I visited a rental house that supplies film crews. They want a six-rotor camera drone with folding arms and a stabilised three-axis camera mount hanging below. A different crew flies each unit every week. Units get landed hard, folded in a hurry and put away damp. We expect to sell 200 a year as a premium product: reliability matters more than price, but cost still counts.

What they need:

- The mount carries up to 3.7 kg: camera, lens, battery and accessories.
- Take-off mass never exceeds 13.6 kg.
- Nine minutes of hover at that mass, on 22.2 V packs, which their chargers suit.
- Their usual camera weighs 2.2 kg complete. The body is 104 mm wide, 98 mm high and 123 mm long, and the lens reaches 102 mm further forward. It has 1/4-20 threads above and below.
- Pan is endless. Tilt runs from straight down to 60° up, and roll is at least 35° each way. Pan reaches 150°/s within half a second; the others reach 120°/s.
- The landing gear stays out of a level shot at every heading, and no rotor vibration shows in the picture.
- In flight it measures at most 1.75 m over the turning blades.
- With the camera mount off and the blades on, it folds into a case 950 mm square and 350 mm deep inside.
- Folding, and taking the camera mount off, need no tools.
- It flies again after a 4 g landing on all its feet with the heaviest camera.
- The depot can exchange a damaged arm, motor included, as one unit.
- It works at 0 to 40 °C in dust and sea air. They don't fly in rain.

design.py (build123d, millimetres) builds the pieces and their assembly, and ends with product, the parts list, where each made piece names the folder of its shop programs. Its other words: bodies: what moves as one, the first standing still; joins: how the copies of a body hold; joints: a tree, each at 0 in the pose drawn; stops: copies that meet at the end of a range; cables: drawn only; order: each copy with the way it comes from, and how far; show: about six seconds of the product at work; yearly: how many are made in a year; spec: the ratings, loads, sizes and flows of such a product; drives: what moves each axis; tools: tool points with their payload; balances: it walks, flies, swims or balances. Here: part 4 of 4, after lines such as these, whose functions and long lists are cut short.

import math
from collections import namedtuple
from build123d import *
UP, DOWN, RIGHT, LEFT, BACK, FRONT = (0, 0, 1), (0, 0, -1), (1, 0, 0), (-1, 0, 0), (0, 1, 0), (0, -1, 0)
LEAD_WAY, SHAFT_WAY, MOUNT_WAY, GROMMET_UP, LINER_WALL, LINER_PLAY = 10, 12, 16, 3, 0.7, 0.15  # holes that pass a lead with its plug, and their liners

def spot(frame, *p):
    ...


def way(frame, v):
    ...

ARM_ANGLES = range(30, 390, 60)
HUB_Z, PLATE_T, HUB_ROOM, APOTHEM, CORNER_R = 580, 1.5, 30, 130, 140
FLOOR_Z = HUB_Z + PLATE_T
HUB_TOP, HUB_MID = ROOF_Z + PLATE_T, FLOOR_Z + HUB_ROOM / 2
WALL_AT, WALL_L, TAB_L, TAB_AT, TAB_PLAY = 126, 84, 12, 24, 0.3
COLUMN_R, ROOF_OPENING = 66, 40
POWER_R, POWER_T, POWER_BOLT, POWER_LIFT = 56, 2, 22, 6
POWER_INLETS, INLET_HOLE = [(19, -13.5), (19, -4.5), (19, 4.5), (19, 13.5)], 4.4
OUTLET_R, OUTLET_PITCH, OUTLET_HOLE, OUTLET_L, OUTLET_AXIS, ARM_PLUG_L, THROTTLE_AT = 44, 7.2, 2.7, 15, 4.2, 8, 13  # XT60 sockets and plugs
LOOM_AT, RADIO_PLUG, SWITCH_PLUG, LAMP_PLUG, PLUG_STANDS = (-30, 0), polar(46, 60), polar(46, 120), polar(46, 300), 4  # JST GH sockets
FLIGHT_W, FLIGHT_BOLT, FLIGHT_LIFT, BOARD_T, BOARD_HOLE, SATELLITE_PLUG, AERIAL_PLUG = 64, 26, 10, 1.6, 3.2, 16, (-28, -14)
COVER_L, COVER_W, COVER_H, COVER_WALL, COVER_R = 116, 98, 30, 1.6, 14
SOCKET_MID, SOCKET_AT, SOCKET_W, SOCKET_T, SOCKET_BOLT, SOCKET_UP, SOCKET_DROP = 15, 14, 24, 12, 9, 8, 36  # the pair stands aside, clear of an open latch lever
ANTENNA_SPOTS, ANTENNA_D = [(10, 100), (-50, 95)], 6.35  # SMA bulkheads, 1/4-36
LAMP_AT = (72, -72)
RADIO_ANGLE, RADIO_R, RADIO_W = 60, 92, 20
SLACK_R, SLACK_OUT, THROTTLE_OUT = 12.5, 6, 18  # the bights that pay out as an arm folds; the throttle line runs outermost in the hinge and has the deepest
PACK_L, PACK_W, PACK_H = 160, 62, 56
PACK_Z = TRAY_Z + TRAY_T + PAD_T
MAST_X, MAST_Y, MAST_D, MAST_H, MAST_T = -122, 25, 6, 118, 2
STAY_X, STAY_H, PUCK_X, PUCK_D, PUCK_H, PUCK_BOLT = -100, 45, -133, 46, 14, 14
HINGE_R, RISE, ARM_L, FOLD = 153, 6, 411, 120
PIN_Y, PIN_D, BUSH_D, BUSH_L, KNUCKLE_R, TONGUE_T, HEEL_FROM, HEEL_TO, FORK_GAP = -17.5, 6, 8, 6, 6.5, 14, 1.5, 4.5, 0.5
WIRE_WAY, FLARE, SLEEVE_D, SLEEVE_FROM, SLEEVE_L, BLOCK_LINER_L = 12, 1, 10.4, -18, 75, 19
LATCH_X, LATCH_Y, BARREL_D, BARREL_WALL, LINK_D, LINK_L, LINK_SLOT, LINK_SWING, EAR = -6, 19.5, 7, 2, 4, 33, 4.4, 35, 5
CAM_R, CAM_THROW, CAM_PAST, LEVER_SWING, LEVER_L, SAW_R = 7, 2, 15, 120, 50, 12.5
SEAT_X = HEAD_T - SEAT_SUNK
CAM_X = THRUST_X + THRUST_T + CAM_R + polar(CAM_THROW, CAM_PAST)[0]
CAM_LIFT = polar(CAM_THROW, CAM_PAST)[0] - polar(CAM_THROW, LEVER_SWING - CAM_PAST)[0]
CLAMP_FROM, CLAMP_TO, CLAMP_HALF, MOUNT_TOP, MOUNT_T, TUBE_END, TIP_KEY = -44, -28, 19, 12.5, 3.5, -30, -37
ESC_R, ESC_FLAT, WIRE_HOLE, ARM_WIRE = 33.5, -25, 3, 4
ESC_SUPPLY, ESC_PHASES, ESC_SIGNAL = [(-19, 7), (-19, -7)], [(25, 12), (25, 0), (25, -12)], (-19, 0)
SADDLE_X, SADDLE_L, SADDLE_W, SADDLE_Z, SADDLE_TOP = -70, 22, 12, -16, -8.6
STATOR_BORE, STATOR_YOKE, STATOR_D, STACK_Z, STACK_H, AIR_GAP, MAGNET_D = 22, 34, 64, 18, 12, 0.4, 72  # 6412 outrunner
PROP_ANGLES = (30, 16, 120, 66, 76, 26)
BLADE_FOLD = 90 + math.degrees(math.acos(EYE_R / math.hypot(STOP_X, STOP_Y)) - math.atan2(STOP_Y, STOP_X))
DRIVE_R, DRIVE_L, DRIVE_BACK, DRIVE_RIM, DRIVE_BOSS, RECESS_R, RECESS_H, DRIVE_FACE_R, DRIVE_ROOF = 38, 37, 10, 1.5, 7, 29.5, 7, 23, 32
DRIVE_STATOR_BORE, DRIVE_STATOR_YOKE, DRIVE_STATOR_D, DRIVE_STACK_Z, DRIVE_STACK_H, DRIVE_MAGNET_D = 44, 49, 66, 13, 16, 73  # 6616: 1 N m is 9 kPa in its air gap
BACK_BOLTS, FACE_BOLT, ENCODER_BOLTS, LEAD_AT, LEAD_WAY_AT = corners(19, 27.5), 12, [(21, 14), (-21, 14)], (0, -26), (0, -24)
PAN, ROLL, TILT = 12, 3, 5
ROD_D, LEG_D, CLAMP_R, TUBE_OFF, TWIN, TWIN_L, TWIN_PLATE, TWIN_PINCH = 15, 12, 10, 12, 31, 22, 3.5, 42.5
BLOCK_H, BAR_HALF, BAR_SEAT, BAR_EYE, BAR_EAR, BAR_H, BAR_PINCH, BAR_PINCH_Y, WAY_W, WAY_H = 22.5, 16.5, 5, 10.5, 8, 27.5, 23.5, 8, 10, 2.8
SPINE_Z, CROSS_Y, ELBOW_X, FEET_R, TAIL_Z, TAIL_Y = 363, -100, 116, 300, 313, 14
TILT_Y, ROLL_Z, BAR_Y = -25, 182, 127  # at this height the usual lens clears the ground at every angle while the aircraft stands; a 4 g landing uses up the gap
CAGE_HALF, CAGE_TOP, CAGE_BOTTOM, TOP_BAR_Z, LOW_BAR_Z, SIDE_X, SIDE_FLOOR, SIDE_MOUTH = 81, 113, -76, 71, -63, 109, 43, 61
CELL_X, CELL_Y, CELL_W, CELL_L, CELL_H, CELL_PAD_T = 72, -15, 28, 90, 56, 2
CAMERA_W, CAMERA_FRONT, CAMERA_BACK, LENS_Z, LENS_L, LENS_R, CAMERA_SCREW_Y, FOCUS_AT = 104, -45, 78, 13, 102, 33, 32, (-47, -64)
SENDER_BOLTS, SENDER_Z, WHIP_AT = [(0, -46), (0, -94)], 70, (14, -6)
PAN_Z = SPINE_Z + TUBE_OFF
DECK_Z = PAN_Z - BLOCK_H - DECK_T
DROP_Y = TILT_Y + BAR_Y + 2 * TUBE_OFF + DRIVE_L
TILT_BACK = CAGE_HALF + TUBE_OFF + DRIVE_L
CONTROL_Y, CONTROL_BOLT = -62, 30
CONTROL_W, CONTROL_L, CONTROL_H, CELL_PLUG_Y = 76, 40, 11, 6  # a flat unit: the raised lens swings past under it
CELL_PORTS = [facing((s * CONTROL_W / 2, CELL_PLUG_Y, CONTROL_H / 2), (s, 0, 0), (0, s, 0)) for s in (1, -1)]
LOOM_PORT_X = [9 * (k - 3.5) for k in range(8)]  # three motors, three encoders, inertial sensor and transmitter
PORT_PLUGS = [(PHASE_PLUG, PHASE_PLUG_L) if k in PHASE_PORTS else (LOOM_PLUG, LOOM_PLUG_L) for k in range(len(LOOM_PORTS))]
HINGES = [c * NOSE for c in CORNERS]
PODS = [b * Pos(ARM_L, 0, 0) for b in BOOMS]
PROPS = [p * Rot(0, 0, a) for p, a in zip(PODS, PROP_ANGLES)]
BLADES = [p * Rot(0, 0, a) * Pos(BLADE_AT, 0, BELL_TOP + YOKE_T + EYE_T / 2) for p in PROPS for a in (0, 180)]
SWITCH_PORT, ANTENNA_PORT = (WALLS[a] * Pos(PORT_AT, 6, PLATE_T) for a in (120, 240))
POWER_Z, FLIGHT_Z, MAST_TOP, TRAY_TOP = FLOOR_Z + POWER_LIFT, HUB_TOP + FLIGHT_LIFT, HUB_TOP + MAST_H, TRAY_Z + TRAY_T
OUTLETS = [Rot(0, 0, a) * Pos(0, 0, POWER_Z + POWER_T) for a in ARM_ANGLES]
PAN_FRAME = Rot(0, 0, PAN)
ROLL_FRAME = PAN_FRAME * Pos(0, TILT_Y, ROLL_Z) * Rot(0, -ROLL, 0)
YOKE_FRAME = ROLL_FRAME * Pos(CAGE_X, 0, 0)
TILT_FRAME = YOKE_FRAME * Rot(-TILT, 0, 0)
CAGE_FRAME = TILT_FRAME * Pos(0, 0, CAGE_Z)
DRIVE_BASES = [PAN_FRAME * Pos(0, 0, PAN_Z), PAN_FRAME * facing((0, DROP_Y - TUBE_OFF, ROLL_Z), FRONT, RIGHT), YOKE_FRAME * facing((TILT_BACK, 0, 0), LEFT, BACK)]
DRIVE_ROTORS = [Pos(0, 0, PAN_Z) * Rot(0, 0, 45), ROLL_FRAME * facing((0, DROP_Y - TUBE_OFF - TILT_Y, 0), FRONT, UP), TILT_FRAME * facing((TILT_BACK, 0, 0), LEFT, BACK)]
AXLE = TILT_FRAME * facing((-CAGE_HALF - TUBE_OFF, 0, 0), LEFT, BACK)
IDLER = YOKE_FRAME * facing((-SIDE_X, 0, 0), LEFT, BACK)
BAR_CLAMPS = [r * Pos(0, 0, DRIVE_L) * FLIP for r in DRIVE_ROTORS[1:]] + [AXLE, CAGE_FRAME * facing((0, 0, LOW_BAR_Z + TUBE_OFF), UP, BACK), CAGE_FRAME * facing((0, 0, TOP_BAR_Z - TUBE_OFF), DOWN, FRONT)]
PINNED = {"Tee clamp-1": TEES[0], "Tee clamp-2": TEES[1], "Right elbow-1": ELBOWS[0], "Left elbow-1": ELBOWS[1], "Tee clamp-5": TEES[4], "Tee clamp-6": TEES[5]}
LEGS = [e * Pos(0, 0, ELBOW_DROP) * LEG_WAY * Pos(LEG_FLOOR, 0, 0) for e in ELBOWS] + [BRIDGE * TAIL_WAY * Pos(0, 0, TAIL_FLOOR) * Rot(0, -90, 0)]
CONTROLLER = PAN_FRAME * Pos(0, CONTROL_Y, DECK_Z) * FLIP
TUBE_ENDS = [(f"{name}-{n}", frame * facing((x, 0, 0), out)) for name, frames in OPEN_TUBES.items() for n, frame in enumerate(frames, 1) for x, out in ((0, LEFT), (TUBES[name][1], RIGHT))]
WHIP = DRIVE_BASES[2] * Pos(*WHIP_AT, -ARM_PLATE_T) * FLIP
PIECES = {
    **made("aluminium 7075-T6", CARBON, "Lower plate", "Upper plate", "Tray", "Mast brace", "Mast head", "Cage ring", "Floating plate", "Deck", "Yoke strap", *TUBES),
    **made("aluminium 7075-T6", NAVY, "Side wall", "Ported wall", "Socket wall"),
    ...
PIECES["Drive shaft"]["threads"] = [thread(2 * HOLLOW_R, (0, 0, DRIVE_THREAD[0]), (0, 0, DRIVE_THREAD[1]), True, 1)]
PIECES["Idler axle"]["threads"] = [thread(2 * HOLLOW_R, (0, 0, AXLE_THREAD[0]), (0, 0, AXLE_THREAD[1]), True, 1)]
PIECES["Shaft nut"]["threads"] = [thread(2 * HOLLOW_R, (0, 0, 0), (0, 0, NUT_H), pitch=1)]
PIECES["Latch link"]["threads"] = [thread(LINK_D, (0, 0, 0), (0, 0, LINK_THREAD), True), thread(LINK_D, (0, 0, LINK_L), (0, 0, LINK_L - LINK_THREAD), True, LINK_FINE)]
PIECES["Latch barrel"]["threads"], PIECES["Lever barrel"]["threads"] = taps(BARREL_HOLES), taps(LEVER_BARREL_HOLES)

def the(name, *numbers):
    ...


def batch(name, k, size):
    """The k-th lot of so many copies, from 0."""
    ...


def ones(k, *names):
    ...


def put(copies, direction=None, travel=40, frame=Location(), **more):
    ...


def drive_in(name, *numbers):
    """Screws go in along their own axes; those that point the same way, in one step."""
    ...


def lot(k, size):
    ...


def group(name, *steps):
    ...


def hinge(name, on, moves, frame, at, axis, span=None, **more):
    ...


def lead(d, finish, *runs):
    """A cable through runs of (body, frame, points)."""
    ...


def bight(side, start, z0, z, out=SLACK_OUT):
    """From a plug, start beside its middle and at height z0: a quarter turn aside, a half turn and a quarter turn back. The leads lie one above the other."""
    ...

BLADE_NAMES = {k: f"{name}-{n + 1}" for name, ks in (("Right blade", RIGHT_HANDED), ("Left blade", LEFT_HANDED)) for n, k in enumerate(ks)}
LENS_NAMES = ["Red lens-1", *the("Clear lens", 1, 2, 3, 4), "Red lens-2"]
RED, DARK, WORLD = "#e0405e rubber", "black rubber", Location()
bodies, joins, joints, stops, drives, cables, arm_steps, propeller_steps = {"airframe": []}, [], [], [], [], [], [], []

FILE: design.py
for k, (h, pod, prop) in enumerate(zip(HINGES, PODS, PROPS)):
    n, neighbour = k + 1, (k - 1) % 6
    arm, rotor, link, lever, stack = (f"{b} {n}" for b in ("arm", "rotor", "link", "lever", "spring stack"))
    block, pin, root, rod_, handle, tube, saddle, mount, base, stator, bell, magnets, shaft, shim, clip, board, cup, yoke, strap = ones(
        k, "Hinge block", "Hinge pin", "Arm root", "Latch link", "Latch lever", "Arm tube", "Lead saddle", "Motor mount", "Motor base", "Motor stator", "Motor bell",
        "Motor magnets", "Motor shaft", "Shaft shim", "Shaft clip", "Speed controller", "Pod cup", "Propeller yoke", "Yoke strap")
    keys, outers, inners, washers, bushes, brakes, discs, limiters = (batch(name, k, 2) for name in (
        "Tube pin", "Motor bearing outer", "Motor bearing inner", "Blade washer", "Hinge bush", "Friction washer", "Latch spring", "Cup sleeve"))
    *barrels, seat, thrust, grommet, heat_pad, socket, plug = ones(k, "Latch barrel", "Lever barrel", "Latch seat", "Cam washer", "Pod grommet", "Thermal pad", "Arm socket", "Arm plug")
    blades, liners = [BLADE_NAMES[2 * k], BLADE_NAMES[2 * k + 1]], ones(k, "Block liner", "Root liner")
    bodies[arm] = [liners[1], grommet, heat_pad, root, tube, saddle, mount, base, stator, board, cup, LENS_NAMES[k], *bushes, *keys, *outers, *limiters, f"Mount screw-{n}", *batch("Motor screw", k, 4), *batch("Cup screw", k, 2)]
    bodies[rotor] = [bell, magnets, shaft, shim, clip, yoke, strap, *inners, *washers, *batch("Blade screw", k, 2)]
    bodies[link], bodies[lever], bodies[stack] = [rod_, *barrels], [handle], [seat, *discs, thrust]
    joins += [*[[b, root, "press"] for b in bushes], [pin, block, "press"], [tube, root, "glue"], [keys[0], root, "glue"], [keys[1], mount, "glue"], [mount, tube, "clamp"], [saddle, tube, "glue"],
              [stator, base, "glue"], [magnets, bell, "glue"], [shaft, bell, "press"], [clip, shaft, "snap"], [LENS_NAMES[k], cup, "glue"],
              [liners[0], block, "glue"], [liners[1], root, "glue"], [grommet, mount, "glue"], [heat_pad, mount, "glue"], [socket, "Power board-1", "solder"], [plug, socket, "press"],
              *[[o, base, "press"] for o in outers], *[[i, shaft, "press"] for i in inners]]
    # The latch holds the open arm. At every other angle the friction washers do, with about 2 N m, or 5 N at the pod.
    unlatched = {f"latch lever {n}": LEVER_SWING, f"latch seat {n}": CAM_LIFT}
    joints += [hinge(f"latch lever {n}", link, lever, h, (CAM_X, LATCH_Y, 0), UP, [0, LEVER_SWING], holds_by=[thrust, handle]),
               hinge(f"latch seat {n}", link, stack, h, (SEAT_X, LATCH_Y, 0), RIGHT, [0, CAM_LIFT], type="slide", after={f"latch lever {n}": LEVER_SWING}, holds_by=[thrust, handle]),
               hinge(f"latch link {n}", "airframe", link, h, (LATCH_X, LATCH_Y, 0), UP, [0, LINK_SWING], after=unlatched, holds_by=[seat, root]),
               hinge(f"arm fold {n}", "airframe", arm, h, (0, PIN_Y, 0), DOWN, [0, FOLD], holds_by=[brakes[0], root],
                     after={**unlatched, f"latch link {n}": LINK_SWING, f"rotor {n}": -PROP_ANGLES[k], f"rotor {neighbour + 1}": 74 - PROP_ANGLES[neighbour]}),
               hinge(rotor, arm, rotor, pod, (0, 0, STACK_Z), UP)]
    stops += [{"joint": f"arm fold {n}", "at": at, "between": [root, block]} for at in (0, FOLD)]
    stops += [{"joint": f"latch lever {n}", "at": 0, "between": [handle, root]}, {"joint": f"latch lever {n}", "at": LEVER_SWING, "between": [handle, rod_]}]
    stops += [{"joint": f"latch seat {n}", "at": 0, "between": [seat, root]}, {"joint": f"latch seat {n}", "at": CAM_LIFT, "between": [thrust, handle]}]
    stops += [{"joint": f"latch link {n}", "at": 0, "between": [rod_, root]}, {"joint": f"latch link {n}", "at": LINK_SWING, "between": [rod_, block]}]
    for i, name in enumerate(blades):
        bodies[body := f"blade {n}{'ab'[i]}"] = [name]
        joints.append(hinge(f"{body} fold", rotor, body, BLADES[2 * k + i], (0, 0, 0), UP, [-BLADE_FOLD, BLADE_FOLD], holds_by=[washers[i], name]))
        stops += [{"joint": f"{body} fold", "at": at, "between": [name, yoke]} for at in (-BLADE_FOLD, BLADE_FOLD)]
    drives.append({"joint": rotor, "by": [stator, magnets], "rated": 0.72, "peak": 1.2, "speed": 6300 * 6, "brake": False})  # 420 W rated and 950 W peak, less the losses
    # An arm is built, wired and latched on the bench with its own hinge block, and goes on and off the hub with it: its plugs never pass through the hinge.
    arm_steps += [
        group(f"bell {n}", put([bell]), put([magnets], DOWN, 25, pod), put([shaft], UP, 35, pod)),
        # The shaft is pressed through the upper bearing against a tube that stands in the empty lower seat; the lower bearing follows, pushed on both its rings at once.
        group(f"motor {n}", put([base]), put([outers[1], inners[1]], UP, 15, pod), put([stator], UP, 25, pod), put([f"@bell {n}"], UP, 35, pod),
              put([outers[0], inners[0]], DOWN, 15, pod), put([shim], DOWN, 10, pod), put([clip], LEFT, 20, prop)),
        group(f"cup {n}", put([cup]), put([LENS_NAMES[k]], DOWN, 15, pod), put(limiters, UP, 20, pod)),
        group(f"block {n}", put([block]), put(liners[:1], RIGHT, 25, h), put(brakes[:1], UP, 15, h), put(brakes[1:], DOWN, 15, h)),
        group(lever, put([handle]), put(barrels[1:], UP, 20, h)),
        group(arm, put([root]), put(liners[1:], LEFT, 40, h), put(bushes[:1], UP, 10, h), put(bushes[1:], DOWN, 10, h), put([tube], RIGHT, 35, h), put(keys[:1], FRONT, 20, h), put([mount], RIGHT, 25, pod),
              put(keys[1:], DOWN, 10, pod), *drive_in("Mount screw", n), put([grommet], RIGHT, 10, pod), put([heat_pad], DOWN, 10, pod),
              put([f"@block {n}"], LEFT, 65, h), put([pin], UP, 35, h), put(barrels[:1], UP, 25, h), put([rod_], RIGHT, 70, h),
              *[put([c], RIGHT, 50, h) for c in (seat, *discs, thrust)], {"put": [f"@{lever}"], "path": [way(h, (12, 0, 0)), way(h, (0, 25, 0))]},
              put([saddle], DOWN, 15, pod), put([f"@motor {n}"], UP, 15, pod), *drive_in("Motor screw", *lot(k, 4)), put([board], DOWN, 20, pod), put([f"@cup {n}"], DOWN, 30, pod), *drive_in("Cup screw", *lot(k, 2))),
        put([f"@{arm}"], UP, 60), *drive_in("Floor screw", *lot(k, 4)), put([plug], RIGHT, 15, OUTLETS[k])]
    propeller_steps += [put([yoke], UP, 15, pod), put(blades, UP, 15, pod), put(washers, UP, 10, pod), put([strap], UP, 10, pod), *drive_in("Blade screw", *lot(k, 2))]
    radial, top, side = Rot(0, 0, ARM_ANGLES[k]), POWER_Z + POWER_T, -1 if k == 5 else 1  # the last bight turns away from the packs' leads
    for s, colour in ((1, RED), (-1, DARK)):
        cables.append(lead(ARM_WIRE, colour, ("airframe", radial, bight(side, s * OUTLET_PITCH / 2, top + OUTLET_AXIS, top + OUTLET_AXIS + 0.5 + s * 2.2)),
                           ("airframe", h, [(-20, -1.2, s * 2.2), (-4, -1.2, s * 2.2)]), (arm, h, [(14, -1.2, s * 2.2), (SLEEVE_FROM + SLEEVE_L + 3, -1.2, s * 2.2)]),
                           (arm, pod, [(-300, s * 2.6, s - 1), (-200, s * 3.6, -1), (-90, s * 3.6, 0), (TIP_KEY, s * OUTLET_PITCH / 2, GROMMET_UP), (CLAMP_TO, s * OUTLET_PITCH / 2, GROMMET_UP),
                                       (ESC_SUPPLY[0][0], s * ESC_SUPPLY[0][1], BOARD_T + 2)])))
    slack = bight(side, THROTTLE_AT, top + 7, top + 10.5, THROTTLE_OUT)[1:] if side > 0 else [(70, 8, top + 10), (77, -4, top + 11), *bight(side, 0, top + 10.5, top + 10.5)[4:]]
    cables.append(lead(2, DARK, ("airframe", radial, [(POWER_R - 1, THROTTLE_AT, top + 2), (62, THROTTLE_AT, top + 4.5), *slack[:-1]]),
                       ("airframe", h, [(-28, 3, 2), (-20, 2.9, 0), (-4, 2.9, 0)]),
                       (arm, h, [(14, 2.9, 0), (SLEEVE_FROM + SLEEVE_L + 3, 2.9, 0)]),
                       (arm, pod, [(-300, 3.5, -4), (-200, 0, -5), (-110, 0, -4), (SADDLE_X - 11, 0, -5), (SADDLE_X - 3, 0, -9.5), (SADDLE_X + 5, 0, -12.6), (SADDLE_X + 14, 0, -13.2), (TIP_KEY, 0, -15.5), (-25, 0, -13.5), (*ESC_SIGNAL, -5), (*ESC_SIGNAL, 0)])))
    # Through the hinge the three leads run in a heavy braided sleeve, which is bonded into the block's liner and slides in the root's.
    # Folded, it spans their rounded mouths in an arc of 17.5 about the pin; it is stiff enough to lead its wires back in as the arm opens.
    cables.append(lead(SLEEVE_D, "black fabric", ("airframe", h, [(SLEEVE_FROM, 0, 0), (-4, 0, 0)]), (arm, h, [(14, 0, 0), (SLEEVE_FROM + SLEEVE_L, 0, 0)])))
    # The three phase leads are the windings' own tails, soldered into the speed controller.
    cables += [lead(ARM_WIRE, DARK, (arm, pod, [(*p, BOARD_T), (*p, STACK_Z - 2)])) for p in ESC_PHASES]

FIXED, TURNING = ("pan frame", "pan frame", "roll frame"), ("airframe", "roll frame", "camera cage")
bodies["pan frame"] = [*the("Twin clamp", 1, 2), *the("Spine tube", 1, 2), "Cross tube-1", *the("Drop tube", 1, 2), *batch("Tee clamp", 0, 4), *the("Tee screw", 1, 2, 3, 4, 11, 12), *the("Front leg", 1, 2),
                       *ones(0, "Right elbow", "Left elbow", "Tail bridge", "Tail leg", "Deck", "Gimbal controller"), *batch("Foot", 0, 3), *batch("Twin clamp screw", 0, 4),
                       *[c for name in ("Gimbal pack", "Gimbal strap", "Gimbal plug", "Cell pad", "Lead bush", "Bridge screw", "Controller screw") for c in the(name, 1, 2)],
                       "Loom bush-1", *batch("Tube plug", 0, 6), *batch("Clamp pin", 0, 4), *batch("Loom plug", 0, 5), *batch("Phase plug", 0, 3)]
bodies["roll frame"] = [*ones(0, "Bar clamp", "Back bar", "Tilt arm", "Video transmitter", "Video antenna", "Idler housing"), *the("Side arm", 1, 2), *the("Tee clamp", 5, 6), *the("Tee screw", 5, 6),
                        *batch("Bar clamp screw", 0, 4), *the("Transmitter screw", 1, 2), "Idler bearing outer-1", "Lead bush-3", "Loom bush-2", *the("Tube plug", 7, 8),
                        *the("Pinch screw", 1, 2), *the("Clamp pin", 5, 6), "Stop peg-1", "Stop buffer-1"]
bodies["camera cage"] = [*the("Bar clamp", 2, 3, 4, 5), *the("Bar clamp screw", *range(5, 21)), *the("Tee clamp", 7, 8, 9, 10), *the("Tee screw", 7, 8, 9, 10), *the("Cage upright", 1, 2), *the("Cage bar", 1, 2),
                         *ones(0, "Idler axle", "Camera plate", "Camera", "Camera battery", "Camera lens", "Top plate", "Focus motor", "Focus motor screw", "Lens receiver", "Inertial sensor", "Gimbal receiver"),
                         "Idler bearing inner-1", *the("Camera screw", 1, 2), "Shaft nut-4", *batch("Tube plug", 2, 4), *the("Pinch screw", *range(3, 11)), "Stop peg-2", "Stop buffer-2"]
drive_steps = []
for k, (axis, frame) in enumerate(zip(("pan", "roll", "tilt"), DRIVE_BASES)):
    base, stator, head, bell, magnets, shaft, nut, ring = ones(k, "Drive base", "Drive stator", "Encoder head", "Drive bell", "Drive magnets", "Drive shaft", "Shaft nut", "Encoder ring")
    outers, inners = batch("Drive bearing outer", k, 2), batch("Drive bearing inner", k, 2)
    bodies[FIXED[k]] += [base, stator, head, *outers, *batch("Encoder screw", k, 2), *batch("Drive screw", k, 4)]
    bodies[TURNING[k]] += [bell, magnets, shaft, nut, ring, *inners]
    joins += [[stator, base, "glue"], [magnets, bell, "glue"], [shaft, bell, "press"], [ring, nut, "glue"], *[[o, base, "press"] for o in outers], *[[i, shaft, "press"] for i in inners]]
    drives.append({"joint": axis, "by": [stator, magnets], "rated": 1, "peak": 2, "speed": 200 if axis == "pan" else 150, "brake": False})
    peg = [f"Stop peg-{k}", f"Stop buffer-{k}"] if k else []
    joins += [[peg[0], shaft, "glue"], [*peg, "press"]] if k else []
    drive_steps += [group(f"{axis} bell", put([bell]), put([magnets], DOWN, 25, frame), put([shaft], UP, 35, frame), *[put([c], DOWN, 30, frame) for c in peg]),
                    # As in the rotors' motors, the shaft is pressed through the front bearing before the rear one goes in.
                    group(f"{axis} drive", put([base]), put([outers[1], inners[1]], UP, 15, frame), put([stator], UP, 25, frame), put([f"@{axis} bell"], UP, 35, frame),
                          put([outers[0], inners[0]], DOWN, 20, frame), put([nut], DOWN, 15, frame), put([ring], DOWN, 15, frame), put([head], DOWN, 15, frame), *drive_in("Encoder screw", *lot(k, 2)))]
# The pan motor's windings turn with the gimbal, which has its own packs and radio: no wire crosses the endless pan axis.
joints += [hinge("pan", "airframe", "pan frame", PAN_FRAME, (0, 0, PAN_Z), UP), hinge("roll", "pan frame", "roll frame", ROLL_FRAME, (0, BAR_Y + TUBE_OFF, 0), BACK, [ROLL - 45, ROLL + 45]),
           hinge("tilt", "roll frame", "camera cage", YOKE_FRAME, (0, 0, 0), RIGHT, [TILT - 90, TILT + 90])]
TEE_TUBES = [("Cross tube-1", "Spine tube-1"), ("Cross tube-1", "Spine tube-2"), ("Drop tube-1", "Spine tube-1"), ("Drop tube-2", "Spine tube-2"), ("Back bar-1", "Side arm-1"), ("Back bar-1", "Side arm-2"),
             ("Cage upright-1", "Cage bar-1"), ("Cage upright-2", "Cage bar-1"), ("Cage upright-1", "Cage bar-2"), ("Cage upright-2", "Cage bar-2")]
joins += [j for n, (held, bonded) in enumerate(TEE_TUBES, 1) for j in ([f"Tee clamp-{n}", held, "clamp"], [bonded, f"Tee clamp-{n}", "glue"])]
joins += [[f"Bar clamp-{n}", tube, "clamp"] for n, tube in enumerate(("Back bar-1", "Cage upright-1", "Cage upright-2", "Cage bar-1", "Cage bar-2"), 1)]
joins += [[clamp, tube, "clamp"] for clamp, name in (("Twin clamp-1", "Spine tube"), ("Twin clamp-2", "Drop tube"), ("Tail bridge-1", "Drop tube")) for tube in the(name, 1, 2)]
# Tubes are bonded into their sockets with epoxy, in a jig that clocks the two ends.
joins += [["Right elbow-1", "Cross tube-1", "clamp"], ["Left elbow-1", "Cross tube-1", "clamp"], ["Front leg-1", "Right elbow-1", "glue"], ["Front leg-2", "Left elbow-1", "glue"], ["Tail leg-1", "Tail bridge-1", "glue"],
          ["Foot-1", "Front leg-1", "press"], ["Foot-2", "Front leg-2", "press"], ["Foot-3", "Tail leg-1", "press"], ["Side arm-1", "Tilt arm-1", "glue"], ["Side arm-2", "Idler housing-1", "glue"],
          ["Idler bearing outer-1", "Idler housing-1", "press"], ["Idler bearing inner-1", "Idler axle-1", "press"], ["Post foot-1", "Lattice post-1", "glue"], ["Release plug-1", "Lattice post-1", "glue"],
          *[[f"Clamp pin-{n}", clamp, "press"] for n, clamp in enumerate(PINNED, 1)],
          ["Release socket-1", "Release plug-1", "clamp"], ["Pack pad-1", "Tray-1", "glue"],
          ["Gimbal receiver-1", "Cage upright-1", "clamp"],  # its own rod clamp is drawn as a plain socket
          ["Lens receiver-1", "Camera-1", "glue"],  # hook-and-loop pads
          ["Inertial sensor-1", "Camera plate-1", "glue"], ["Radio receiver-1", "Lower plate-1", "glue"], ["Status lamp-1", "Lower plate-1", "glue"],  # double-sided foam tape
          ["Camera battery-1", "Camera-1", "press"],  # it latches on its V-mount and comes off by hand
          # Plugs hold by their sprung contacts and pull out by hand; straps close with hook and loop
          *[[f"Pack plug-{n}", f"Pack socket-{n}", "press"] for n in (1, 2)], *[[c, "Gimbal controller-1", "press"] for c in the("Gimbal plug", 1, 2) + batch("Loom plug", 0, 5) + batch("Phase plug", 0, 3)],
          *[[strap, held, "tie"] for strap in the("Pack strap", 1, 2) for held in ("Tray-1", "Flight pack-1", "Flight pack-2")],
          *[[f"Gimbal strap-{n}", held, "tie"] for n in (1, 2) for held in ("Deck-1", f"Gimbal pack-{n}")]]
joins += [[f"Tube plug-{n}", tube, "press"] for n, (tube, _) in enumerate(TUBE_ENDS, 1)]
joins += [[pad, "Deck-1", "glue"] for pad in the("Cell pad", 1, 2)]
joins += [[f"{name}-{n}", plate, "glue"] for name, plates in (("Lead bush", ("Twin clamp-1", "Twin clamp-2", "Tilt arm-1")), ("Loom bush", ("Twin clamp-2", "Tilt arm-1")), ("Mast bush", ("Mast brace-1", "Mast head-1")),
                                                              ("Lamp bush", ("Lower plate-1",)))
          for n, plate in enumerate(plates, 1)]


def pin_in(*numbers):
    return [put([f"Clamp pin-{n}"], LEFT, 25, list(PINNED.values())[n - 1]) for n in numbers]


ORDER = [
    put(["Lower plate-1"]), put(batch("Hub spacer", 0, 6), UP), put(batch("Cage spacer", 0, 6), DOWN), put(batch("Board spacer", 0, 4), UP), *drive_in("Power board screw"),
    group("socket wall", put(["Socket wall-1"]), put(the("Pack socket", 1, 2), RIGHT, 20), *drive_in("Socket screw")),
    # The packs' four leads are soldered to sockets and board on the bench; wall and board then go in together.
    group("power board", put(["Power board-1"]), put(batch("Arm socket", 0, 6), UP, 15)), put(["@power board", "@socket wall"], UP, 80), put(batch("Board nut", 0, 4), UP, 15), put(["Radio receiver-1", "Lamp bush-1"], UP),
    put(["Straight antenna-1", "Slanted antenna-1", "Status lamp-1"], DOWN), put(the("Antenna nut", 1, 2), UP), *arm_steps,
    group("switch wall", put(["Ported wall-1"]), put(["Arming switch-1"], UP, 20, SWITCH_PORT), put(["Switch nut-1"], DOWN, 15, SWITCH_PORT)),
    group("antenna wall", put(["Ported wall-2"]), put(["Side antenna-1"], UP, 20, ANTENNA_PORT), put(["Antenna nut-3"], DOWN, 15, ANTENNA_PORT)),
    put(batch("Side wall", 0, 3), UP), put(["@switch wall"], UP), put(["@antenna wall"], UP, 110),
    group("roof", put(["Upper plate-1"]), put(the("Mast rod", 1, 2), UP), *drive_in("Mast screw", 1, 2), put(batch("Soft mount", 0, 4), UP), *drive_in("Flight board screw", *lot(0, 4)),
          put(["Flight board-1"], UP, 130), *drive_in("Flight board screw", *lot(1, 4))),
    put(["@roof"], UP), put(["Avionics cover-1"], UP, 130), *drive_in("Roof screw"), put(batch("Tray spacer", 0, 8), UP),
    group("tray", put(["Tray-1"]), put(["Mast stay-1"], UP), *drive_in("Mast screw", 7), put(["Pack pad-1"], UP)),
    put(["@tray"], UP, 100), *drive_in("Tray screw"), put(["Mast brace-1"], UP, 60), *drive_in("Mast screw", 8),
    group("mast head", put(["Mast head-1"]), put(["Satellite receiver-1"], UP), *drive_in("Mast screw", 5, 6)), put(["@mast head"], UP), *drive_in("Mast screw", 3, 4),
    put(the("Mast bush", 1, 2), DOWN, 8),
    group("float", put(["Floating plate-1"]), put(["Release socket-1"], DOWN), *drive_in("Release screw")),
    group("isolator", put(["Cage ring-1"]), put(batch("Damper", 0, 6), UP), *drive_in("Damper screw", *lot(0, 6)), put(["@float"], UP, 60), *drive_in("Damper screw", *lot(1, 6))),
    put(batch("Landing buffer", 0, 6), DOWN), put(["@isolator"], DOWN, 120), *drive_in("Cage screw"), *drive_steps,
    group("motor side", put(["Tilt arm-1"]), put(["Lead bush-3", "Loom bush-2"], DOWN, 10, DRIVE_BASES[2]), put(["@tilt drive"], UP, 40, DRIVE_BASES[2]), *drive_in("Drive screw", *lot(2, 4)),
          put(["Video antenna-1"], UP, 20, WHIP), put(["Bar clamp-2"], DOWN, 30, BAR_CLAMPS[1]), *drive_in("Bar clamp screw", *lot(1, 4)), put(["Side arm-1"], BACK, 30, YOKE_FRAME), put(["Tee clamp-5"], BACK, 30, YOKE_FRAME)),
    group("idler side", put(["Idler housing-1"]), put(ones(0, "Idler bearing outer", "Idler bearing inner"), UP, 20, IDLER),
          put(["Idler axle-1"], DOWN, 30, IDLER), put(["Shaft nut-4"], UP, 20, IDLER), put(["Bar clamp-3"], DOWN, 30, AXLE), *drive_in("Bar clamp screw", *lot(2, 4)),
          put(["Side arm-2"], BACK, 30, YOKE_FRAME), put(["Tee clamp-6"], BACK, 30, YOKE_FRAME)),
    group("cage", put(["Camera plate-1"]), put(["Bar clamp-4", "Inertial sensor-1"], DOWN, 30, CAGE_FRAME), *drive_in("Bar clamp screw", *lot(3, 4)), put(["Camera-1"], UP, 30, CAGE_FRAME), put(["Camera lens-1"], FRONT, 20, CAGE_FRAME), put(["Camera battery-1"], BACK, 20, CAGE_FRAME),
          put(["Camera screw-1"], DOWN, 30, CAGE_FRAME), put(["Focus motor-1"], LEFT, 40, CAGE_FRAME), *drive_in("Focus motor screw"), put(["Top plate-1", "Lens receiver-1"], UP, 30, CAGE_FRAME),
          put(["Camera screw-2", "Bar clamp-5"], UP, 30, CAGE_FRAME), *drive_in("Bar clamp screw", *lot(4, 4)), put(the("Cage bar", 1, 2), RIGHT, 150, CAGE_FRAME), put(the("Tee clamp", 7, 9), RIGHT, 30, CAGE_FRAME), put(the("Tee clamp", 8, 10), LEFT, 30, CAGE_FRAME),
          *drive_in("Pinch screw", 7, 8, 9, 10)),
    group("roll unit", put(["Twin clamp-2"]), put(["Lead bush-2", "Loom bush-1"], BACK, 10, PAN_FRAME), put(["@roll drive"], FRONT, 40, PAN_FRAME), *drive_in("Drive screw", *lot(1, 4)), put(["Bar clamp-1"], FRONT, 30, PAN_FRAME), *drive_in("Bar clamp screw", *lot(0, 4)),
          put(["Back bar-1"], LEFT, 180, YOKE_FRAME), put(["@motor side"], RIGHT, 80, YOKE_FRAME), put(["@idler side"], LEFT, 80, YOKE_FRAME), put(["@cage"], FRONT, 160, CAGE_FRAME),
          put(the("Cage upright", 1, 2), UP, 200, CAGE_FRAME), *pin_in(5, 6), *drive_in("Tee screw", 5, 6, 7, 8, 9, 10), *drive_in("Pinch screw", 1, 2, 3, 4, 5, 6),
          put(["Video transmitter-1"], UP, 70, YOKE_FRAME), *drive_in("Transmitter screw"), put(["Gimbal receiver-1"], UP, 40, CAGE_FRAME)),
    group("deck", put(["Deck-1"]), put(["Gimbal controller-1"], DOWN), *drive_in("Controller screw"), put(the("Cell pad", 1, 2), UP)),
    group("gimbal", put(["Twin clamp-1"]), put(["Lead bush-1"], DOWN, 10), put(["@pan drive"], UP), *drive_in("Drive screw", *lot(0, 4)), put(["Post foot-1"], UP), *drive_in("Post foot screw"), put(["Lattice post-1"], UP),
          put(["Release plug-1"], UP), *drive_in("Post screw"), put(the("Spine tube", 1, 2), BACK, 140, PAN_FRAME), put(["@deck"], DOWN), *drive_in("Twin clamp screw", 1, 2),
          put(the("Tee clamp", 1, 2), FRONT, 30, PAN_FRAME), put(the("Tee clamp", 3, 4), BACK, 30, PAN_FRAME), put(["Cross tube-1"], RIGHT, 200, PAN_FRAME), put(the("Drop tube", 1, 2), DOWN, 40),
          put(["Tail bridge-1"], DOWN, 180), *drive_in("Bridge screw"), put(["@roll unit"], DOWN, 160), *drive_in("Twin clamp screw", 3, 4), put(["Right elbow-1"], RIGHT, 30, PAN_FRAME), put(["Left elbow-1"], LEFT, 30, PAN_FRAME),
          *pin_in(1, 2, 3, 4), *drive_in("Tee screw", 1, 2, 3, 4, 11, 12), *[put([name], RIGHT, 30, leg) for name, leg in zip(("Front leg-1", "Front leg-2", "Tail leg-1"), LEGS)],
          *[put([f"Foot-{n}"], RIGHT, 25, leg) for n, leg in enumerate(LEGS, 1)], put(the("Gimbal pack", 1, 2), UP, 70), put(the("Gimbal strap", 1, 2), in_place="wound"),
          *[put([f"Tube plug-{n}"], UP, 12, end) for n, (_, end) in enumerate(TUBE_ENDS, 1)], *[put([f"Gimbal plug-{n}"], UP, 12, CONTROLLER * port) for n, port in enumerate(CELL_PORTS, 1)],
          put(batch("Loom plug", 0, 5) + batch("Phase plug", 0, 3), BACK, 12, PAN_FRAME)),
    put(["@gimbal"], DOWN, 80), put(["Release lever-1"], FRONT, 30), put(["Safety catch-1"], BACK, 18), *propeller_steps,
    put(["Flight pack-1"], UP, 80), put(["Flight pack-2"], UP, 80), put(the("Pack strap", 1, 2), in_place="wound"), put(the("Pack plug", 1, 2), UP, 30)]

# Rails and leads
#   22.2 V, 90 A in hover, 115 A rated, 260 A peak: two flight packs, charged as a pair, each by its own anti-spark plug -> power board -> a 50 A fuse for each arm -> six speed controllers (19 A, 43 A peak)
#     -> three phases each (30 A at 40 degrees, 48 A peak, through 2 milliohm transistors); each controller limits its current by a shunt, reports it on its throttle line, and feeds its pod's 1 W lamp
#   5 V 2 A: the power board's converter -> flight board, radio receiver, satellite receiver, status lamp; the flight board's six throttle lines return through the power board to the arms
#   the arming switch is read by the flight board, which holds all six throttles at zero until it is pressed; the pack plugs are the hard isolation
#   14.8 V 5 A: two gimbal packs -> gimbal controller -> pan, roll and tilt motors (25 W each: 1.7 A from the packs, 3.4 A in a phase, 6.8 A peak) and video transmitter; 5 V from it to three encoders, inertial sensor and gimbal receiver
#   14.4 V 3 A: the camera's battery -> camera, and lens receiver -> focus motor; the video lead runs through the tilt shaft to the transmitter
#   the gimbal's leads end in plugs on the controller; a signal plug (7.5 over its corners) passes the bushes and hollow shafts, and the clamps' channels are open until they are bolted
#     a motor's lead is three twisted 0.34 mm2 ETFE wires; their crimped contacts are threaded bare and then snapped into the 8 A phase plug
#   each pack has its own protection; the 5 V converter and the gimbal controller are fused, and every pack's plug is keyed against reverse polarity
BOARD_TOP, FLIGHT_TOP, PLUG_X, PLUG_TOP = POWER_Z + POWER_T, FLIGHT_Z + BOARD_T, APOTHEM + 0.5 + SOCKET_T / 2, FLOOR_Z + SOCKET_UP + 26


def hub_lead(d, finish, *points):
    return lead(d, finish, ("airframe", WORLD, points))


for (x, y), across, rise in zip(POWER_INLETS, (-1, 1, -1, 1), (0, 7, 7, 0)):
    s = math.copysign(1, y)
    pack_y, socket_y = s * PACK_W / 2 + across * 9, SOCKET_MID + s * SOCKET_AT
    cables.append(hub_lead(5, RED, (54, pack_y, PACK_Z + PACK_H), (58, pack_y, 718 + rise / 2), (67, pack_y, 726 + rise), (80, pack_y, 728 + rise), (96 + rise / 2, pack_y, 718 + rise), (112 + rise, 0.8 * pack_y + 0.2 * socket_y, 694), (128 + rise / 2, socket_y + across * 6, 658),
                           (PLUG_X, socket_y + across * 4.5, PLUG_TOP + 14), (PLUG_X, socket_y + across * 4.5, PLUG_TOP)))
    cables.append(hub_lead(5, RED if across < 0 else DARK, (WALL_AT + PLATE_T - 5, socket_y + across * 2.8, FLOOR_Z + SOCKET_UP), (108, 0.75 * socket_y + across * 2.9, FLOOR_Z + SOCKET_UP + 1),
                           (COLUMN_R + 6, s * 11 + across * 2.8, 601), (48, s * 10 + across * 3.8, 606.5), (x + 16, y, 605.5), (x + 7, y, 600), (x + 2, y, 594), (x, y, BOARD_TOP)))
radio, mast_x = Rot(0, 0, RADIO_ANGLE) * Pos(RADIO_R, 0, FLOOR_Z), MAST_X + 5
cables += [
    hub_lead(4, "grey plastic", (*LOOM_AT, BOARD_TOP + PLUG_STANDS), (-35, 0, 599), (-42, 0, 606), (-45, 0, 615), (-40.5, 0, 623.5), (1 - FLIGHT_W / 2, 0, FLIGHT_TOP + 2)),
    hub_lead(2.5, DARK, (mast_x - 1, 6, MAST_TOP + MAST_T), (mast_x - 1, 7, 715), (mast_x + 1, 8, TRAY_TOP + STAY_H), (mast_x - 1, 16, 660), (mast_x, 18, 632), (-100, 18, HUB_TOP + 5), (-COVER_L / 2, 18, HUB_TOP + 5),
             (-44, 17, HUB_TOP + 10.5), (1 - FLIGHT_W / 2, SATELLITE_PLUG, FLIGHT_TOP + 2)),
    hub_lead(2.5, DARK, spot(radio, -18, -7, 6), spot(radio, -24, -7.5, 10), spot(radio, -31, -6, 17), spot(radio, -37, -3, 19), spot(radio, -43, -1, 16.5), (*RADIO_PLUG, BOARD_TOP + PLUG_STANDS)),
    hub_lead(1.5, DARK, spot(radio, 5, RADIO_W / 2, 6), (26, 94, 590), (15, 99, 592), (*ANTENNA_SPOTS[0], HUB_Z + 7)),
    hub_lead(1.5, DARK, spot(radio, -6, RADIO_W / 2, 4), (18, 86, 585), (-22, 88, 585), (-40, 93, 592), (*ANTENNA_SPOTS[1], HUB_Z + 7)),
    hub_lead(1.5, DARK, spot(ANTENNA_PORT, 0, 0, -7), spot(ANTENNA_PORT, -2, 0, -18), (-44, -66, 606), (-50, -24, 606), (-45, -14, 613), (-41, -14, 624), (*AERIAL_PLUG, FLIGHT_TOP + 1.2)),
    *[hub_lead(1.2, DARK, spot(SWITCH_PORT, s * 1.8, 0, -12), spot(SWITCH_PORT, s * 2 - 4, -2, -34), (-32 + s, 48 + s, 602), (SWITCH_PLUG[0] + 0.6 * s, SWITCH_PLUG[1] + 0.4 * s, BOARD_TOP + PLUG_STANDS)) for s in (1, -1)],
    hub_lead(2.5, DARK, (*LAMP_AT, HUB_Z), (LAMP_AT[0] - 2, LAMP_AT[1] + 1.5, 584.5), (63, -66, 587.5), (51, -59, 588.5), (42, -53, 597), (34, -47.5, 599.5), (27, -42.5, 598), (*LAMP_PLUG, BOARD_TOP + PLUG_STANDS))]

CONTROL_Z, PLUG_REAR = DECK_Z - CONTROL_H / 2, [CONTROL_Y + CONTROL_L / 2 + length for _, length in PORT_PLUGS]
TO_MOTOR = [(-0.6, LEAD_WAY_AT[1] - 0.5, -6), (-0.4, LEAD_AT[1] + 0.5, 2), (*LEAD_AT, DRIVE_STACK_Z - 2)]
TO_ENCODER = [(1.8, LEAD_WAY_AT[1], -6), (2, LEAD_WAY_AT[1], -1), (3.6, LEAD_WAY_AT[1], 2.2), (10, -22, 4), (20, -11, 4.5), (23, 0, 6)]


def aft(port, x):
    """From its plug on the controller along the right spine, and down through the tail bridge."""
    return "pan frame", PAN_FRAME, [(LOOM_PORT_X[port], PLUG_REAR[port], CONTROL_Z), (LOOM_PORT_X[port], PLUG_REAR[port] + 10, CONTROL_Z), (x + 10, 30, CONTROL_Z + 3), (x + 10, 70, 351), (x + 10, DROP_Y - 36, 351),
                                    (x + 1, DROP_Y - 8, 332), (x, DROP_Y - 5, TAIL_Z - 12), (x + 2, DROP_Y + 3, ROLL_Z + 52)]


def through_roll(s):
    """Through the hollow roll shaft, out by the clamp's channel and forward to the tilt drive; s is its place among four abreast."""
    face = BAR_Y + TUBE_OFF
    return [("pan frame", DRIVE_BASES[1], [(s, 14, -20), (s, 1.5, -8), (s, 0, 10)]),
            ("roll frame", ROLL_FRAME, [(-1, face + 9, s), (2, face + 1.5, s), (9, face - WAY_H / 2, s), (BAR_HALF + 2, face - WAY_H / 2, s), (40, face - 2, 10 + s), (80, face - 6, 22 + s)]),
            ("roll frame", YOKE_FRAME, [(124, BAR_Y - 16, 21 + s), (TILT_BACK + 11, 72, 15 + s), (TILT_BACK + 17, 38, 12 + 2.5 * s)])]


for s in (1, -1):
    cables += [lead(2, colour, ("pan frame", PAN_FRAME, [(s * CELL_X + t, CELL_Y - CELL_L / 2, 364), (s * CELL_X + t, -72 - s * t, 361), (s * 67 + t, -76 - s * t, 350), (s * 56, -70 - s * t, CONTROL_Z), (s * (CONTROL_W / 2 + 8), CONTROL_Y - CELL_PLUG_Y - s * t, CONTROL_Z)]))
               for t, colour in ((2, RED), (-2, DARK))]
for d, inside, x, pan_port, roll_port in ((2.4, TO_MOTOR, -1, 3, 6), (1.4, TO_ENCODER, 2.2, 4, 7)):
    cables.append(lead(d, DARK, ("pan frame", PAN_FRAME, [(LOOM_PORT_X[pan_port], PLUG_REAR[pan_port], CONTROL_Z), (0.8 * LOOM_PORT_X[pan_port], -30, CONTROL_Z + 2), (x, -25, 354)]), ("pan frame", DRIVE_BASES[0], inside)))
    cables.append(lead(d, DARK, aft(roll_port, x + 8), ("pan frame", DRIVE_BASES[1], [(x + 10, 6, -22), (x + 3, -18, -18)] + inside)))
cables += [
    lead(1.4, DARK, aft(5, 4), *through_roll(3.2), ("roll frame", DRIVE_BASES[2], [(16, LEAD_WAY_AT[1] - 1, -15), (6, LEAD_WAY_AT[1], -12)] + TO_ENCODER)),
    lead(2.4, DARK, aft(2, 1), *through_roll(1.2), ("roll frame", DRIVE_BASES[2], [(16, LEAD_WAY_AT[1] + 3, -18), (5, LEAD_WAY_AT[1], -15)] + TO_MOTOR)),
    lead(2, DARK, aft(1, -2), *through_roll(-1.1), ("roll frame", DRIVE_BASES[2], [(13, 3, -15), (1.2, 0, -5), (1.2, 0, 10)]),
         ("camera cage", DRIVE_ROTORS[2], [(1.2, -1, DRIVE_L - 9), (1.2, 2.5, DRIVE_L - 1.5), (1.2, 9, DRIVE_L + WAY_H / 2), (1.2, BAR_HALF + 2, DRIVE_L + WAY_H / 2)]),
         ("camera cage", CAGE_FRAME, [(91, 8, -36), (80, 26, -52), (40, 52, -62), (0, 54, -64), (-18, 48, -59)])),
    lead(1.6, DARK, ("camera cage", CAGE_FRAME, [(-42, 38, -59), (-52, 36, -60), (-64, 30, -57), (-70, 25, -46), (-70, 24, -32), (-66, 24, -18), (-59, 24, -8)])),
    lead(1.6, DARK, ("camera cage", CAGE_FRAME, [(36, -29, 107), (18, -33, 124), (-8, -40, 120), (-34, -51, 92), (-46, -62, 56), (FOCUS_AT[0], FOCUS_AT[1], LENS_Z + 10)])),
    lead(1.6, DARK, ("camera cage", CAGE_FRAME, [(30, CAMERA_FRONT + 25, 84), (31, -4, 88), (33, 14, 84), (35, 45, 66), (36, 80, 60), (36, 92, 46), (34, 92, 28)])),
    lead(1.6, DARK, ("camera cage", CAGE_FRAME, [(CAGE_HALF, 11, 98), (CAGE_HALF, 22, 90), (78, 25, 50), (74, 26, 0), (70, 30, -40), (56, 38, -57), (25, 42, -60), (-18, 40, -59)])),
    lead(2, DARK, ("camera cage", CAGE_FRAME, [(59, -23, 28), (66, -23, 32), (76, -22, 41), (87, -15, 42), (91, -6, 34)]),
         ("camera cage", DRIVE_ROTORS[2], [(-1.2, -BAR_HALF - 2, DRIVE_L + WAY_H / 2), (-1.2, -9, DRIVE_L + WAY_H / 2), (-1.2, -2.5, DRIVE_L - 1.5), (-1.2, 1, DRIVE_L - 9)]),
         ("roll frame", DRIVE_BASES[2], [(-1.2, 0, 10), (-1.2, 0, -4), (-4.5, -2, -11), (-14, -9, -15), (-25, -24, -12), (-28, -41, -4), (-23, -52, 5), (-15, -58, 9)])),
    lead(1.8, DARK, ("roll frame", DRIVE_BASES[2], [(15, -58, 9), (23, -52, 5), (27, -41, -4), (23, -25, -10), (WHIP_AT[0] + 2, WHIP_AT[1] - 4, -10)])),
    lead(1.6, DARK, aft(0, -5), *through_roll(-3),
         ("roll frame", YOKE_FRAME * Pos(TILT_BACK, 0, 0), [(13, 25, -4), (11, 20, -18), (23, 20, -32), (44, 21, -26), (46, 22, -2), (30, 22, 12), (17, 24, 30), (7, 27, 48), (-5, 25, 56), (-12, 15, 58)])),
    # The cord that ties this lead's coil to the antenna hangs on below it.
    lead(0.8, "grey fabric", ("roll frame", YOKE_FRAME * Pos(TILT_BACK, 0, 0), [(24, 18, 6), (28, 19, -10), (30, 19, -33), (37, 19, -48), (47, 19, -58), (47, 19, -69), (38, 19, -66), (35, 19, -50)]))]

product = {
    "name": "Folding cinema hexacopter with three-axis gimbal",
    "yearly": 200,
    "pieces": PIECES,
    "bodies": bodies,
    "joins": joins,
    "joints": joints,
    "stops": stops,
    "drives": drives,
    "tools": [{"on": "Camera plate-1", "at": spot(TILT_FRAME, 0, 0, 0), "payload_kg": 3.7}],  # the most that the cage takes in all, of which the camera as drawn is 2.2 kg
    "balances": True,
    "cables": cables,
    "order": ORDER,
    "show": [{"move": {**{f"rotor {k + 1}": -(-1) ** k * 720 * (i + 1) for k in range(6)}, "pan": pan, "roll": roll, "tilt": tilt}, "seconds": 1.5, "steady": True}
             for i, (pan, roll, tilt) in enumerate(((45, 0, 35), (45, 20, -60), (-45, -15, 30), (0, 0, 0)))],
    "spec": {"grams": 12300, "volts": 22.2, "watts": 2000, "run_hours": 0.15,
             "loads": [{"on": "Motor mount-1", "newtons": 85, "way": way(PODS[0], UP), "at": spot(PODS[0], 0, 0, MOUNT_TOP)}]},  # twice full thrust: 35 N m at the hinge
}
